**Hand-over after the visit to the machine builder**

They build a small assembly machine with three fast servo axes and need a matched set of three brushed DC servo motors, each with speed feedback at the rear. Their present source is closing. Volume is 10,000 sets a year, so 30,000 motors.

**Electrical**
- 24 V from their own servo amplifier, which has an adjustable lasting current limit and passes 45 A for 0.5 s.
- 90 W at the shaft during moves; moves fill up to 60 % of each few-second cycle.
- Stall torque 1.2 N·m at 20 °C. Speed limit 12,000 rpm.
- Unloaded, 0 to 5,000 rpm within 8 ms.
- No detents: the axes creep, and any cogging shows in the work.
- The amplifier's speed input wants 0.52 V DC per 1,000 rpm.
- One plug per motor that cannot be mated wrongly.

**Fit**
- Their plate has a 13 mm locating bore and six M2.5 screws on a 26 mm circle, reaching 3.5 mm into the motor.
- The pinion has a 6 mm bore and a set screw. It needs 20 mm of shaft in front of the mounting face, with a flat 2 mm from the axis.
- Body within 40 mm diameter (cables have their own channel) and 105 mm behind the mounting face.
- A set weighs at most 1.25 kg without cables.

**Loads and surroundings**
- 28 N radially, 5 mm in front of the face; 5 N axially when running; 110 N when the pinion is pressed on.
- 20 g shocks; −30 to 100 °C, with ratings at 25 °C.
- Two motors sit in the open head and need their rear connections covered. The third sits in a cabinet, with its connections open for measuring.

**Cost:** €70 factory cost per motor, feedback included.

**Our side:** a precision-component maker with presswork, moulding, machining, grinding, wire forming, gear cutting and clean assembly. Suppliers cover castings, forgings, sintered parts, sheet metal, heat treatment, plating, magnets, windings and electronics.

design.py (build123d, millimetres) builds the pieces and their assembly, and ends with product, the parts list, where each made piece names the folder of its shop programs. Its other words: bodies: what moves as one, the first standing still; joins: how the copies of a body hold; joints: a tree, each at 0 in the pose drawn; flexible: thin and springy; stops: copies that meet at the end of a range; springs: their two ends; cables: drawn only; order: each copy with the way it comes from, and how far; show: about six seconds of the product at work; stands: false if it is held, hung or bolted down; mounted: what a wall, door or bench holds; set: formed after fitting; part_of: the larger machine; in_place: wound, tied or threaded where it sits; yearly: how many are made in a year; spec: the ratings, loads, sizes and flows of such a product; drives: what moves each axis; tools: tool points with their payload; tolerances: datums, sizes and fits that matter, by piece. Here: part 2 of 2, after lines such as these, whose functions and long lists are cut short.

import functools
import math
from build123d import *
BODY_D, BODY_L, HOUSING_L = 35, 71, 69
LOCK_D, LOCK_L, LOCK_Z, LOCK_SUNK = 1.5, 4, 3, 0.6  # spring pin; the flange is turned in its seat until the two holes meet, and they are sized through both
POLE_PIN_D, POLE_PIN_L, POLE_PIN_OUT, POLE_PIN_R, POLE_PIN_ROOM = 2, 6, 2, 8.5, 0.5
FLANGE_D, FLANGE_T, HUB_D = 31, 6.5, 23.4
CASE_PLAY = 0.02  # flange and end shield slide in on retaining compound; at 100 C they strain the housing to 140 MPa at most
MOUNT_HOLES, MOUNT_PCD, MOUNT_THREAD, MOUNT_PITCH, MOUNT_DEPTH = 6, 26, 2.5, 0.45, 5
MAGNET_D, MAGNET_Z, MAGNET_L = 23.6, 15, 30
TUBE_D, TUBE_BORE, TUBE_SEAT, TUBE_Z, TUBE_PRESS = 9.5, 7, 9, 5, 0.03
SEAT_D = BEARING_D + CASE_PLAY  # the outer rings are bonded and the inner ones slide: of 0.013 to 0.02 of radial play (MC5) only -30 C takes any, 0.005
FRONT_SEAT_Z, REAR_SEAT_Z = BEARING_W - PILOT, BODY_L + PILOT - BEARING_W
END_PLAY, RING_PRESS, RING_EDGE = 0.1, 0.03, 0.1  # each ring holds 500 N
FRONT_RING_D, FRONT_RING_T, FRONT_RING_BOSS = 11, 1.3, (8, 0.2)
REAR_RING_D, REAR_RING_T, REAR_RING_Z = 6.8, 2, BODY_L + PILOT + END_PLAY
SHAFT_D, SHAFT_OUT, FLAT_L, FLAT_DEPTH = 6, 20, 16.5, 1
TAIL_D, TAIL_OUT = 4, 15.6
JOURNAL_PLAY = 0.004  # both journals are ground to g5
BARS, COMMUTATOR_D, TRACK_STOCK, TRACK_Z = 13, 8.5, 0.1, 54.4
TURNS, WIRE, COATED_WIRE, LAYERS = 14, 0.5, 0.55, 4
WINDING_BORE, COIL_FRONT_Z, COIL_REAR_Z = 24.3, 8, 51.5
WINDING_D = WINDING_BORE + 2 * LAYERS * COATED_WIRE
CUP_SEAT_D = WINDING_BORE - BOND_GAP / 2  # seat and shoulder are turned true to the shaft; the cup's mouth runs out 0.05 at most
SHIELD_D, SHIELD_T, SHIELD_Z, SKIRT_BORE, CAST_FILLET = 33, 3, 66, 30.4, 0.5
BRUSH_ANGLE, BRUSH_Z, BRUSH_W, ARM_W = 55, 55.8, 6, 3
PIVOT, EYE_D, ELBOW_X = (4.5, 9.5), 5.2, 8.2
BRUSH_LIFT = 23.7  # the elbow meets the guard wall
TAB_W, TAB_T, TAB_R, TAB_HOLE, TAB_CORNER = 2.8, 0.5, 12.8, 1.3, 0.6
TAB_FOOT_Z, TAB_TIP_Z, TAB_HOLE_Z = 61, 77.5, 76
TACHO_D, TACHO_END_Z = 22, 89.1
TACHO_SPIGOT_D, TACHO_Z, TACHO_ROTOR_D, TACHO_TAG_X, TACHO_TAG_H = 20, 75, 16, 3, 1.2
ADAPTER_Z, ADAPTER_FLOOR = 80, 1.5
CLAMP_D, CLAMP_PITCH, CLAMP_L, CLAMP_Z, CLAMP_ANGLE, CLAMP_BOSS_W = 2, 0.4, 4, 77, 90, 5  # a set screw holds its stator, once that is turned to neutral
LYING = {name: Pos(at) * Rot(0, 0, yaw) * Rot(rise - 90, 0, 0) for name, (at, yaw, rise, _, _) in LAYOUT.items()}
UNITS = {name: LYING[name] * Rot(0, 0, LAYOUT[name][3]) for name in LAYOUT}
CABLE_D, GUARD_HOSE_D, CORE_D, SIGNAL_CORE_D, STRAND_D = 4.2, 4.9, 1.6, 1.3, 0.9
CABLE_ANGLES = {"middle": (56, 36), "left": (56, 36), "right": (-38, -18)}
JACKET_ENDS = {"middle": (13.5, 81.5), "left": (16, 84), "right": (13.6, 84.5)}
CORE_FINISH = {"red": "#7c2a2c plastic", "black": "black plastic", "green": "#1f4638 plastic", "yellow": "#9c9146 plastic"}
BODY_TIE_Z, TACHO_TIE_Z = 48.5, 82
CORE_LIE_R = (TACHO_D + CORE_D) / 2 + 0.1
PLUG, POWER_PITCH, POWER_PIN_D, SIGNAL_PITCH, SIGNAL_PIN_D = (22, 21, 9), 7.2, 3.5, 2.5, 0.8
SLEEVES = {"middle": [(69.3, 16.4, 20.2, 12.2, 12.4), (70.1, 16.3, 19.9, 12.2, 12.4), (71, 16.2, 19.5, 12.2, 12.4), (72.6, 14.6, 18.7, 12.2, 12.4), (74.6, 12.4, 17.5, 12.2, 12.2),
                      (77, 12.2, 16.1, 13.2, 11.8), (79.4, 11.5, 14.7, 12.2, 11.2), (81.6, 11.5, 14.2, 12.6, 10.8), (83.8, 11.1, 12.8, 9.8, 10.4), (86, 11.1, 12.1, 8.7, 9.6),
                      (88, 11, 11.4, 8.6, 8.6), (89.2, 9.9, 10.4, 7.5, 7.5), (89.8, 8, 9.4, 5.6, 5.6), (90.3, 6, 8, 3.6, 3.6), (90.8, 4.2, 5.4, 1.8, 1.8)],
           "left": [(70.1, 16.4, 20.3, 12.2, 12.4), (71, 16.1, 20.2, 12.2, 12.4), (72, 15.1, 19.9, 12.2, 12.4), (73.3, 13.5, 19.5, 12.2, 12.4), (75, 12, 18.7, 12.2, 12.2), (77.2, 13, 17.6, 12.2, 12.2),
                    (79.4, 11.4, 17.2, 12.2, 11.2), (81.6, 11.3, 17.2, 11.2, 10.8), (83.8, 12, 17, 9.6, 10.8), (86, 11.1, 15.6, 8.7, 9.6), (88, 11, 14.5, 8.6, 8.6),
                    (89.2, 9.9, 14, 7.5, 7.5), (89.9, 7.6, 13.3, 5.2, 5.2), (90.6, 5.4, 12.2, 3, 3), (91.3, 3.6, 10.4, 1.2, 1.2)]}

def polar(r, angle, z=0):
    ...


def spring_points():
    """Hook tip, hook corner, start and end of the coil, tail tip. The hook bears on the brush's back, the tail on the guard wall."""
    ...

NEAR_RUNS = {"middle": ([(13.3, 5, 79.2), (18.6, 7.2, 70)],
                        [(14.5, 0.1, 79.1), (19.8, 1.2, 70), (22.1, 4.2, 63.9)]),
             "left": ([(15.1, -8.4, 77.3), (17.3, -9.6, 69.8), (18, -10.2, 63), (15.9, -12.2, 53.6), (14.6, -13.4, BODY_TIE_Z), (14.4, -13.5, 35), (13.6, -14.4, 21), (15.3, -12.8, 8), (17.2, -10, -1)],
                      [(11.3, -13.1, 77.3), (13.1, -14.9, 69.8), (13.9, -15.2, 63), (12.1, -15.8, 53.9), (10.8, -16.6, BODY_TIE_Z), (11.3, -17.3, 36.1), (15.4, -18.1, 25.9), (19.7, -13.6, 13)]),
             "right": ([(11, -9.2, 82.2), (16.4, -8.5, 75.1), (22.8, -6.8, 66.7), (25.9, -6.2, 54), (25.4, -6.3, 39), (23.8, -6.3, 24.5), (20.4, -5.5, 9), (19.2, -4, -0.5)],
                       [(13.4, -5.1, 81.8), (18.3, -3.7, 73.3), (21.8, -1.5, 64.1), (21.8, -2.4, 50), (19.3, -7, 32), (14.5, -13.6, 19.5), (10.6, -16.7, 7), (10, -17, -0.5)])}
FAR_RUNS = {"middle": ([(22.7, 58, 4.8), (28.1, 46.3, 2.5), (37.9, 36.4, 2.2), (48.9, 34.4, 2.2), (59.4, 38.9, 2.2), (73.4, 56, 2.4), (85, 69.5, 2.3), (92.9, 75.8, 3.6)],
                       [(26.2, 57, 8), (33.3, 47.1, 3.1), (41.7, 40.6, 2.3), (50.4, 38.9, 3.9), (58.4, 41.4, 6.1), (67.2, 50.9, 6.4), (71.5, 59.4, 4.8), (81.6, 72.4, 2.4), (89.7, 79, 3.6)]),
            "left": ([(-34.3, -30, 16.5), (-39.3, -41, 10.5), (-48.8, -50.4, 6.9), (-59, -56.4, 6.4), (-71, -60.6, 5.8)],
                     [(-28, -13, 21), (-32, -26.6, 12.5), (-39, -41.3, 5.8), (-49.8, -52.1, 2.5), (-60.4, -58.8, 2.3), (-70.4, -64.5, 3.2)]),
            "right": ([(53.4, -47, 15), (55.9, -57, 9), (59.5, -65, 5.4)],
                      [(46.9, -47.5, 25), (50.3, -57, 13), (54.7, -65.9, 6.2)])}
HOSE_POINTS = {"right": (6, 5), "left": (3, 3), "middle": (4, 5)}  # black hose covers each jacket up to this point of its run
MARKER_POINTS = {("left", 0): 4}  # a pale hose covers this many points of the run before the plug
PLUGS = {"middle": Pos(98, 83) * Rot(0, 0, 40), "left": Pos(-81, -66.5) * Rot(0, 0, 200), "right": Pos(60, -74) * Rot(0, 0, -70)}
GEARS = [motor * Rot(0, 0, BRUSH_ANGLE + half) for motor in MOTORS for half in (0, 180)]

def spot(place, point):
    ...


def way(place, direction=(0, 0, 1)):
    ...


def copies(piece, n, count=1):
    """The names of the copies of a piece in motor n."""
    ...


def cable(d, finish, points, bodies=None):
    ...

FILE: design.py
def wiring(unit):
    """Both cables from the plug to the tachometer's side, their four cores, and the two brush strands."""
    motor, (jacket_r, jacket_z), (power, signal) = UNITS[unit], JACKET_ENDS[unit], CABLE_ANGLES[unit]
    side, skin, tag_z = math.copysign(1, power), CORE_LIE_R, TACHO_END_Z + SIGNAL_CORE_D / 2
    runs = []
    for k, angle in enumerate((power, signal)):
        near = [spot(motor, polar(jacket_r, angle, jacket_z)), *[spot(LYING[unit], point) for point in NEAR_RUNS[unit][k]]]
        entry = [spot(PLUGS[unit], (x, (k - 0.5) * (CABLE_D + 0.4) * (-1 if unit == "right" else 1), PLUG[2] / 2)) for x in (-3, 0)]
        runs.append(cable(CABLE_D, "dark grey rubber", [*near, *FAR_RUNS[unit][k], *entry]))
        runs.append({**runs[-1], "d": GUARD_HOSE_D, "finish": "black rubber", "through": runs[-1]["through"][:HOSE_POINTS[unit][k] + 1]})
        if (unit, k) in MARKER_POINTS:
            runs.append({"d": GUARD_HOSE_D, "finish": "#77736a rubber", "through": runs[-2]["through"][-MARKER_POINTS[unit, k]:-1]})
    cores = {"red": [(jacket_r, power + 3 * side, jacket_z), (jacket_r - 0.3, power, jacket_z + 1.4), (skin + 0.6, power - 14 * side, jacket_z + 1.6),
                     (skin + 0.3, power / 3, jacket_z + 1.2), (skin + 0.1, 0, jacket_z + 0.2), (skin, -4 * side, ADAPTER_Z + 0.4), (TAB_R, 0, TAB_TIP_Z)],
             "black": [(jacket_r, power + 6 * side, jacket_z), (skin + 0.5, power + 24 * side, jacket_z + 2.8), (skin, 98 * side, TACHO_TIE_Z),
                       (skin + 0.1, 128 * side, ADAPTER_Z - 0.8), (skin + 0.5, 162 * side, TAB_TIP_Z + 0.8), (TAB_R, 180, TAB_TIP_Z)],
             "green": [(jacket_r + 0.3, signal - 3 * side, jacket_z), (skin + 1, signal - 3 * side, TACHO_END_Z - 1.5), (skin - 1.7, signal, tag_z),
                       (TACHO_TAG_X + 0.2, 0, tag_z)],
             "yellow": [(jacket_r + 0.3, signal + 3 * side, jacket_z), (skin + 1, signal + 4 * side, TACHO_END_Z - 1.5), (skin - 1.7, signal + 10 * side, tag_z),
                        (TACHO_TAG_X + 1, 80 * side, tag_z + 0.2), (TACHO_TAG_X, 168 * side, tag_z)]}
    runs += [cable(CORE_D if colour in ("red", "black") else SIGNAL_CORE_D, CORE_FINISH[colour], [spot(motor, polar(*point)) for point in points]) for colour, points in cores.items()]
    for half, pole in ((0, "plus"), (180, "minus")):
        gear, tab = motor * Rot(0, 0, BRUSH_ANGLE + half), motor * Rot(0, 0, half)
        z = BRUSH_Z + BRUSH_W / 2
        points = [spot(gear, (ELBOW_X, -ARM_W / 2, z)), spot(gear, (ELBOW_X - 1, -4.2, z - 1.5)), spot(gear, (ELBOW_X - 1.2, -7, BRUSH_Z)),  # slack for the whole lift
                  spot(tab, (TAB_R - 0.2, 0, z - 1.5)), spot(tab, (TAB_R, 0, TAB_FOOT_Z))]
        if unit not in SLEEVES:  # the core's soldered end, wrapped round the bare tab
            runs.append(cable(TAB_W, "tin", [spot(tab, (TAB_R, 0, z)) for z in (TAB_HOLE_Z - 1, TAB_TIP_Z)]))
        runs.append(cable(STRAND_D, "copper", points, [f"{unit} {pole} brush", *["stator"] * 4]))
    return runs


NUMBERS = {unit: n for n, unit in enumerate(UNITS, 1)}
BRUSHES = [(unit, pole, 2 * n - 1 + k) for unit, n in NUMBERS.items() for k, pole in enumerate(("plus", "minus"))]
ROTOR_PIECES = ["Shaft", "Commutator plate", "Coil", "Winding band", "Glue cap", "Front press ring", "Rear press ring", "Front bearing inner", "Rear bearing inner", "Tacho rotor"]
SINGLE_JOINS = [("Flange", "Housing", "glue"), ("Lock pin", "Flange", "press"), ("Lock pin", "Housing", "press"), ("Pole pin", "Flange", "press"),
                ("Magnet tube", "Flange", "press"), ("Magnet", "Magnet tube", "glue"), ("Magnet", "Flange", "glue"),
                ("Front bearing outer", "Flange", "glue"), ("Rear bearing outer", "End shield", "glue"),
                ("End shield", "Housing", "glue"), ("Housing", "End shield", "stake"), ("Brush carrier", "End shield", "glue"),
                ("Commutator plate", "Shaft", "overmould"), ("Coil", "Commutator plate", "glue"), ("Winding band", "Coil", "glue"),
                ("Glue cap", "Commutator plate", "glue"), ("Coil", "Glue cap", "glue"),
                ("Front press ring", "Shaft", "press"), ("Rear press ring", "Shaft", "press"), ("Tacho rotor", "Shaft", "glue")]


def joins(n):
    found = [[f"{a}-{n}", f"{b}-{n}", how] for a, b, how in SINGLE_JOINS]
    for bar in copies("Commutator bar", n, BARS):
        found += [[f"Commutator plate-{n}", bar, "overmould"], [f"Coil-{n}", bar, "weld"]]  # a resistance spot on each tap
    for k, under in ((2 * n - 1, "Coil"), (2 * n, "Glue cap")):
        found += [[f"Brush carrier-{n}", f"Terminal-{k}", "overmould"], [f"Brush carrier-{n}", f"Pivot pin-{k}", "overmould"], [f"Pivot clip-{k}", f"Pivot pin-{k}", "snap"],
                  [f"Brush bush-{k}", f"Brush-{k}", "glue"], [f"Balancing putty-{k}", f"{under}-{n}", "glue"]]
    return found


def steps(unit):
    n, motor = NUMBERS[unit], UNITS[unit]
    front, rear = way(motor, (0, 0, -1)), way(motor)

    def put(source, travel, *pieces, count=1):
        return {"put": [copy for piece in pieces for copy in ([piece] if piece[0] == "@" else copies(piece, n, count))], "from": source, "travel": travel}

    levers = [{"group": f"lever {k}", "steps": [{"put": [f"Brush-{k}"]}, {"put": [f"Brush bush-{k}"], "from": rear, "travel": 10}]} for k in (2 * n - 1, 2 * n)]
    return [
        {"group": f"{unit} rotor", "steps": [
            {"put": [f"Shaft-{n}"]}, put(rear, 40, "Commutator bar", count=BARS), put(rear, 40, "Commutator plate"),  # moulded round shaft and bars, not pushed on
            put(front, 75, "Coil"),  # bonded against the shoulder, on a mandrel that holds its mouth true to the shaft; then the taps are bent and welded
            {"put": [f"Winding band-{n}"], "in_place": "wound"}, {"put": [f"Glue cap-{n}"], "in_place": "poured"},
            {"put": copies("Balancing putty", n, 2), "in_place": "poured"}]},  # on the balancing machine, after the commutator is turned
        *levers,
        {"group": f"{unit} brush gear", "steps": [
            {"put": copies("Terminal", n, 2) + copies("Pivot pin", n, 2)}, put(front, 20, "Brush carrier"),  # moulded round terminals and pins, not pushed on
            put(front, 15, "Brush spring", count=2), *[put(front, 15, "@" + lever["group"]) for lever in levers],  # a finger holds each spring's hook back
            *[{"put": [f"Pivot clip-{k}"], "from": way(GEARS[k - 1], (-1, 0, 0)), "travel": 4} for k in (2 * n - 1, 2 * n)]]},
        {"group": f"{unit} magnet system", "steps": [{"put": [f"Flange-{n}"]}, put(rear, 10, "Pole pin"), put(rear, 15, "Magnet tube"), put(rear, 35, "Magnet")]},
        {"group": f"{unit} motor", "steps": [
            {"put": [f"Housing-{n}"]}, put(front, 50, f"@{unit} magnet system"), put(way(motor, (0, -1, 0)), 8, "Lock pin"),
            put(front, 10, "Front bearing outer", "Front bearing inner"), put(rear, 95, f"@{unit} rotor"),
            put(rear, 35, f"@{unit} brush gear"), put(rear, 25, "End shield"), put(rear, 25, "Dust washer"),  # a thin tube through the hood holds the brushes apart on the way in
            put(rear, 25, "Rear bearing outer", "Rear bearing inner"), put(front, 25, "Front press ring"), put(rear, 20, "Rear press ring"),
            put(rear, 20, "Tacho adapter"), put(rear, 25, "Adapter screw with thread lock", count=2), put(rear, 20, "Tacho rotor"),
            put(rear, 20, "Tacho stator"), put(way(motor, polar(1, CLAMP_ANGLE)), 8, "Tacho set screw")]},
        {"put": [f"@{unit} motor"], "from": [0, 0, 1], "travel": 50}]


def made(folder, material, finish, **more):
    return {"folder": folder, "material": material, "finish": finish, **more}


def fit(d, z, size, **more):
    return {"at": [d / 2, 0, z], "size": size, **more}


TACHO = "DC tachometer DCT 22, 0.52 V per 1000 rpm"  # a kit with no bearings of its own
TIE = {"bought": "cable tie 3.2 mm, heat-stabilised nylon, 125 C", "material": "PA6", "finish": "#cfd3b8 plastic", "flexible": True}
SLEEVE = {"bought": "heat-shrink sleeve 40 mm, polyolefin, 135 C", "material": "LDPE", "finish": "#2b2d30 rubber", "flexible": True}  # cross-linked, so it doesn't melt

product = {
    "name": "RE 35 brushed DC servo motor with tachometer, three units",
    "yearly": 10000,  # sets of three: 30,000 motors
    "part_of": "servo axis of a machine",
    "pieces": {
        "Housing": made("housing", "mild steel S235", "black paint", set=True),
        "Flange": made("flange", "aluminium 6061-T6", "aluminium"),
        "Lock pin": {"bought": "spring pin ISO 8752 1.5 x 4", "material": "spring steel", "finish": "blackened steel"},
        "Pole pin": {"bought": f"ISO2338 {POLE_PIN_D}x{POLE_PIN_L}"},
        "Magnet tube": made("magnet_tube", "stainless steel 304", "stainless steel"),
        "Magnet": {"bought": "ring magnet NdFeB N45SH 23.6 x 9.6 x 30, magnetised across, slot on the north pole", "material": "NdFeB", "finish": "dark green paint", "grams": 81},  # ground to order
        "Front bearing outer": {"bought": "BEARING 686"},
        "Front bearing inner": {"bought": "BEARING 686"},
        "Rear bearing outer": {"bought": "BEARING 624"},
        "Rear bearing inner": {"bought": "BEARING 624"},
        "Shaft": made("shaft", "stainless steel 420", "stainless steel"),
        "Commutator plate": made("commutator_plate", "PPS-GF40", "black plastic"),
        "Commutator bar": made("commutator_bar", "copper", "copper"),
        "Coil": {"bought": f"ironless cup winding {WINDING_BORE:g} x {WINDING_D:g} x {COIL_REAR_Z - COIL_FRONT_Z:g}, {BARS} x {TURNS} turns of {WIRE} self-bonding enamelled wire, class 180, sized and baked",
                 "material": "copper", "finish": "copper", "grams": 40, "set": True},
        "Winding band": {"bought": "glass-fibre banding tape, resin-coated, 0.1 mm", "material": "fabric", "finish": "#d8c34a plastic", "grams": 0.4, "flexible": True},
        "Glue cap": {"bought": "epoxy potting resin, class H", "material": "resin", "finish": "#3a3a3a plastic", "grams": 1},
        "Balancing putty": {"bought": "epoxy balancing putty, class H", "material": "resin", "finish": "#3f6fb0 plastic", "grams": 0.05},
        "Front press ring": made("front_ring", "stainless steel 303", "stainless steel"),
        "Rear press ring": made("rear_ring", "stainless steel 303", "stainless steel"),
        "Brush carrier": made("brush_carrier", "PPS-GF40", "black plastic"),
        "Terminal": made("terminal", "brass C260", "tin"),
        "Brush": {"bought": "copper-graphite lever brush 2 x 6 with strand", "material": "copper graphite", "finish": "#a8664a paint", "grams": 1.2},  # no stock part: a carbon works presses it to this shape
        "Brush bush": made("brush_bush", "PPS-GF40", "#2a78b0 plastic"),
        "Pivot pin": made("pivot_pin", "brass C260", "brass"),
        "Pivot clip": {"bought": "E-clip DIN 6799 size 1.2", "material": "spring steel", "finish": "blackened steel", "flexible": True},
        "Brush spring": made("brush_spring", "stainless spring steel 301", "stainless steel", flexible=True),
        "End shield": made("end_shield", "aluminium A380", "aluminium"),
        "Dust washer": made("dust_washer", "PPS-GF40", "black plastic"),
        "Tacho adapter": made("tacho_adapter", "PPS-GF40", "black plastic"),
        "Adapter screw with thread lock": {"bought": "ISO4762 M1.6x4"},
        "Tacho stator": {"bought": f"stator of {TACHO}", "material": "steel", "finish": "black paint", "grams": 15},
        "Tacho rotor": {"bought": f"rotor of {TACHO}", "material": "copper", "finish": "copper", "grams": 3},
        "Tacho set screw": {"bought": f"ISO4026 M{CLAMP_D}x{CLAMP_L}"},
        "Shrink sleeve middle": SLEEVE,
        "Shrink sleeve left": SLEEVE,
        "Body cable tie": TIE,
        "Tacho cable tie": TIE,
        "Loom cable tie": TIE,
        **{f"Plug {unit}": {"bought": f"keyed plug, key {key}, 2 power poles 30 A lasting and 60 A peak, 2 signal poles", "material": "PA6", "finish": "black plastic", "grams": 6}
           for unit, key in zip(PLUGS, "ABC")},
    },
    "bodies": {
        "stator": ["Housing-1"],
        **{f"{unit} rotor": [f"{piece}-{n}" for piece in ROTOR_PIECES] + copies("Commutator bar", n, BARS) + copies("Balancing putty", n, 2) for unit, n in NUMBERS.items()},
        **{f"{unit} {pole} brush": [f"Brush-{k}", f"Brush bush-{k}"] for unit, pole, k in BRUSHES},
    },
    "joins": [join for n in NUMBERS.values() for join in joins(n)] + [
        ["Shrink sleeve middle-1", "End shield-1", "crimp"], ["Shrink sleeve left-1", "End shield-2", "crimp"],  # shrunk on by heat, and so gripping the cables too
        ["Body cable tie-1", "Housing-2", "tie"], ["Tacho cable tie-1", "Tacho stator-3", "tie"]],
    "joints": [{"name": f"{unit} shaft", "type": "hinge", "on": "stator", "moves": f"{unit} rotor", "at": spot(motor, (0, 0, 0)), "axis": way(motor)} for unit, motor in UNITS.items()]
    + [{"name": f"{unit} {pole} brush lift", "type": "hinge", "on": "stator", "moves": f"{unit} {pole} brush", "at": spot(GEARS[k - 1], (*PIVOT, BRUSH_Z)),
        "axis": way(UNITS[unit]), "range": [0, BRUSH_LIFT]} for unit, pole, k in BRUSHES],  # a new brush; it swings 12 degrees past 0 as it wears
    "stops": [stop for unit, pole, k in BRUSHES for stop in (
        {"joint": f"{unit} {pole} brush lift", "at": 0, "between": [f"Brush-{k}", copies("Commutator bar", NUMBERS[unit], BARS)[0 if pole == "plus" else BARS // 2]]},
        {"joint": f"{unit} {pole} brush lift", "at": BRUSH_LIFT, "between": [f"Brush-{k}", f"Brush carrier-{NUMBERS[unit]}"]})],
    "springs": [{"copy": f"Brush spring-{k}", "from": ["stator", spot(GEARS[k - 1], spring_points()[-1])],
                 "to": [f"{unit} {pole} brush", spot(GEARS[k - 1], spring_points()[0])]} for unit, pole, k in BRUSHES],
    "drives": [{"joint": f"{unit} shaft", "by": [f"Magnet-{n}", f"Coil-{n}"], "rated": 0.107, "peak": 1.2, "speed": 6970 * 6, "brake": False} for unit, n in NUMBERS.items()],
    "tools": [{"on": f"Shaft-{n}", "at": spot(UNITS[unit], (0, 0, -5)), "payload_kg": 2.85} for unit, n in NUMBERS.items()],  # 28 N, 5 mm from the face
    # Supply, each unit: 24 V from an outside servo amplifier, which holds the fuse and the stop circuit; 3.8 A lasting, 41 A at the peak torque.
    # The amplifier's I2t limit allows the peak for 0.5 s, and then falls back to 3.8 A: that warms the winding by 27 K and the 1 mm2 cores by 4 K; the plug bears 60 A.
    # Motor: plug, power cable, red core, plus terminal, strand, brush, bar, two paths through the 13 coils, bar, brush, strand, minus terminal, black core.
    # Tachometer: no supply; 0.52 V per 1000 rpm on the yellow and green cores of the signal cable, to the amplifier's speed input. No brake.
    "cables": [run for unit in UNITS for run in wiring(unit)],
    "order": [step for unit in UNITS for step in steps(unit)] + [
        {"put": ["Plug middle-1", "Plug left-1", "Plug right-1"], "from": [0, 0, 1], "travel": 20},  # soldered to the cables, which are soldered to terminals and tachometer here
        {"put": ["Body cable tie-1", "Tacho cable tie-1", "Loom cable tie-1"], "in_place": "tied"},
        {"put": ["Shrink sleeve middle-1", "Shrink sleeve left-1"], "in_place": "threaded"}],  # slid on wide, then shrunk
    "show": [{"move": {f"{unit} shaft": 720 for unit in UNITS}, "seconds": 3, "steady": True},
             {"move": {"middle shaft": 450, "left shaft": 540, "right shaft": 360}, "seconds": 1.5},
             {"move": {f"{unit} shaft": 0 for unit in UNITS}, "seconds": 1.5}],
    "tolerances": {
        "Shaft": {"general": "ISO 2768-fH", "features": [fit(SHAFT_D - JOURNAL_PLAY, FRONT_SEAT_Z, "h5", ra=0.4), fit(TAIL_D - JOURNAL_PLAY, BODY_L, "h5", ra=0.4)]},
        "Housing": {"general": "ISO 2768-fH", "features": [fit(FLANGE_D, LOCK_Z, "H6"), fit(SHIELD_D, SHIELD_Z + 1, "H6")]},
        "Flange": {"general": "ISO 2768-fH", "datums": [[MOUNT_PCD / 2 - 3, 0, 0], [SEAT_D / 2, 0, 2]],
                   "features": [fit(SEAT_D, 2, "JS6", ra=0.8), fit(FLANGE_D - CASE_PLAY, LOCK_Z, "h6"), fit(TUBE_SEAT, MAGNET_Z - 5, "JS6")]},
        "Magnet tube": {"general": "ISO 2768-fH", "features": [fit(TUBE_SEAT + TUBE_PRESS, MAGNET_Z - 5, "js6")]},
        "Commutator plate": {"general": "ISO 2768-mK", "features": [fit(CUP_SEAT_D, COIL_REAR_Z - 2, "h8", position=0.02)]},
        "Commutator bar": {"general": "ISO 2768-fH", "features": [fit(COMMUTATOR_D, BRUSH_Z + BRUSH_W / 2, "h8", position=0.02, ra=0.4)]},
        "End shield": {"general": "ISO 2768-mK", "features": [fit(SEAT_D, BODY_L - 2, "JS6", position=0.04, ra=0.8), fit(SHIELD_D - CASE_PLAY, SHIELD_Z + 1, "h6")]},
        "Front press ring": {"general": "ISO 2768-fH", "features": [fit(SHAFT_D - RING_PRESS, -FRONT_RING_T / 2, "H6")]},
        "Rear press ring": {"general": "ISO 2768-fH", "features": [fit(TAIL_D - RING_PRESS, REAR_RING_T / 2, "H6")]},
        "together": [["Housing", "Flange"]],  # the lock pin's holes are sized through both
    },
    "stands": False,
    "mounted": ["Flange-1", "Flange-2", "Flange-3"],
    "spec": {"grams": 1090,  # three motors of 340 g; tachometers, sleeves and plugs are estimated at 70 g
             "volts": 24, "watts": 90, "celsius": [-30, 100], "rpm": 12000,  # each unit; the speed is its limit
             "loads": [load for unit, n in NUMBERS.items() for load in (
                 {"joint": f"{unit} shaft", "newton_metres": 1.2},  # stall
                 {"on": f"Shaft-{n}", "newtons": 110, "way": way(UNITS[unit]), "at": spot(UNITS[unit], (0, 0, -SHAFT_OUT))})],  # a pinion being pressed on
             "mates": [[f"Flange-{n}", f"PCD {MOUNT_PCD}"] for n in NUMBERS.values()]},
}
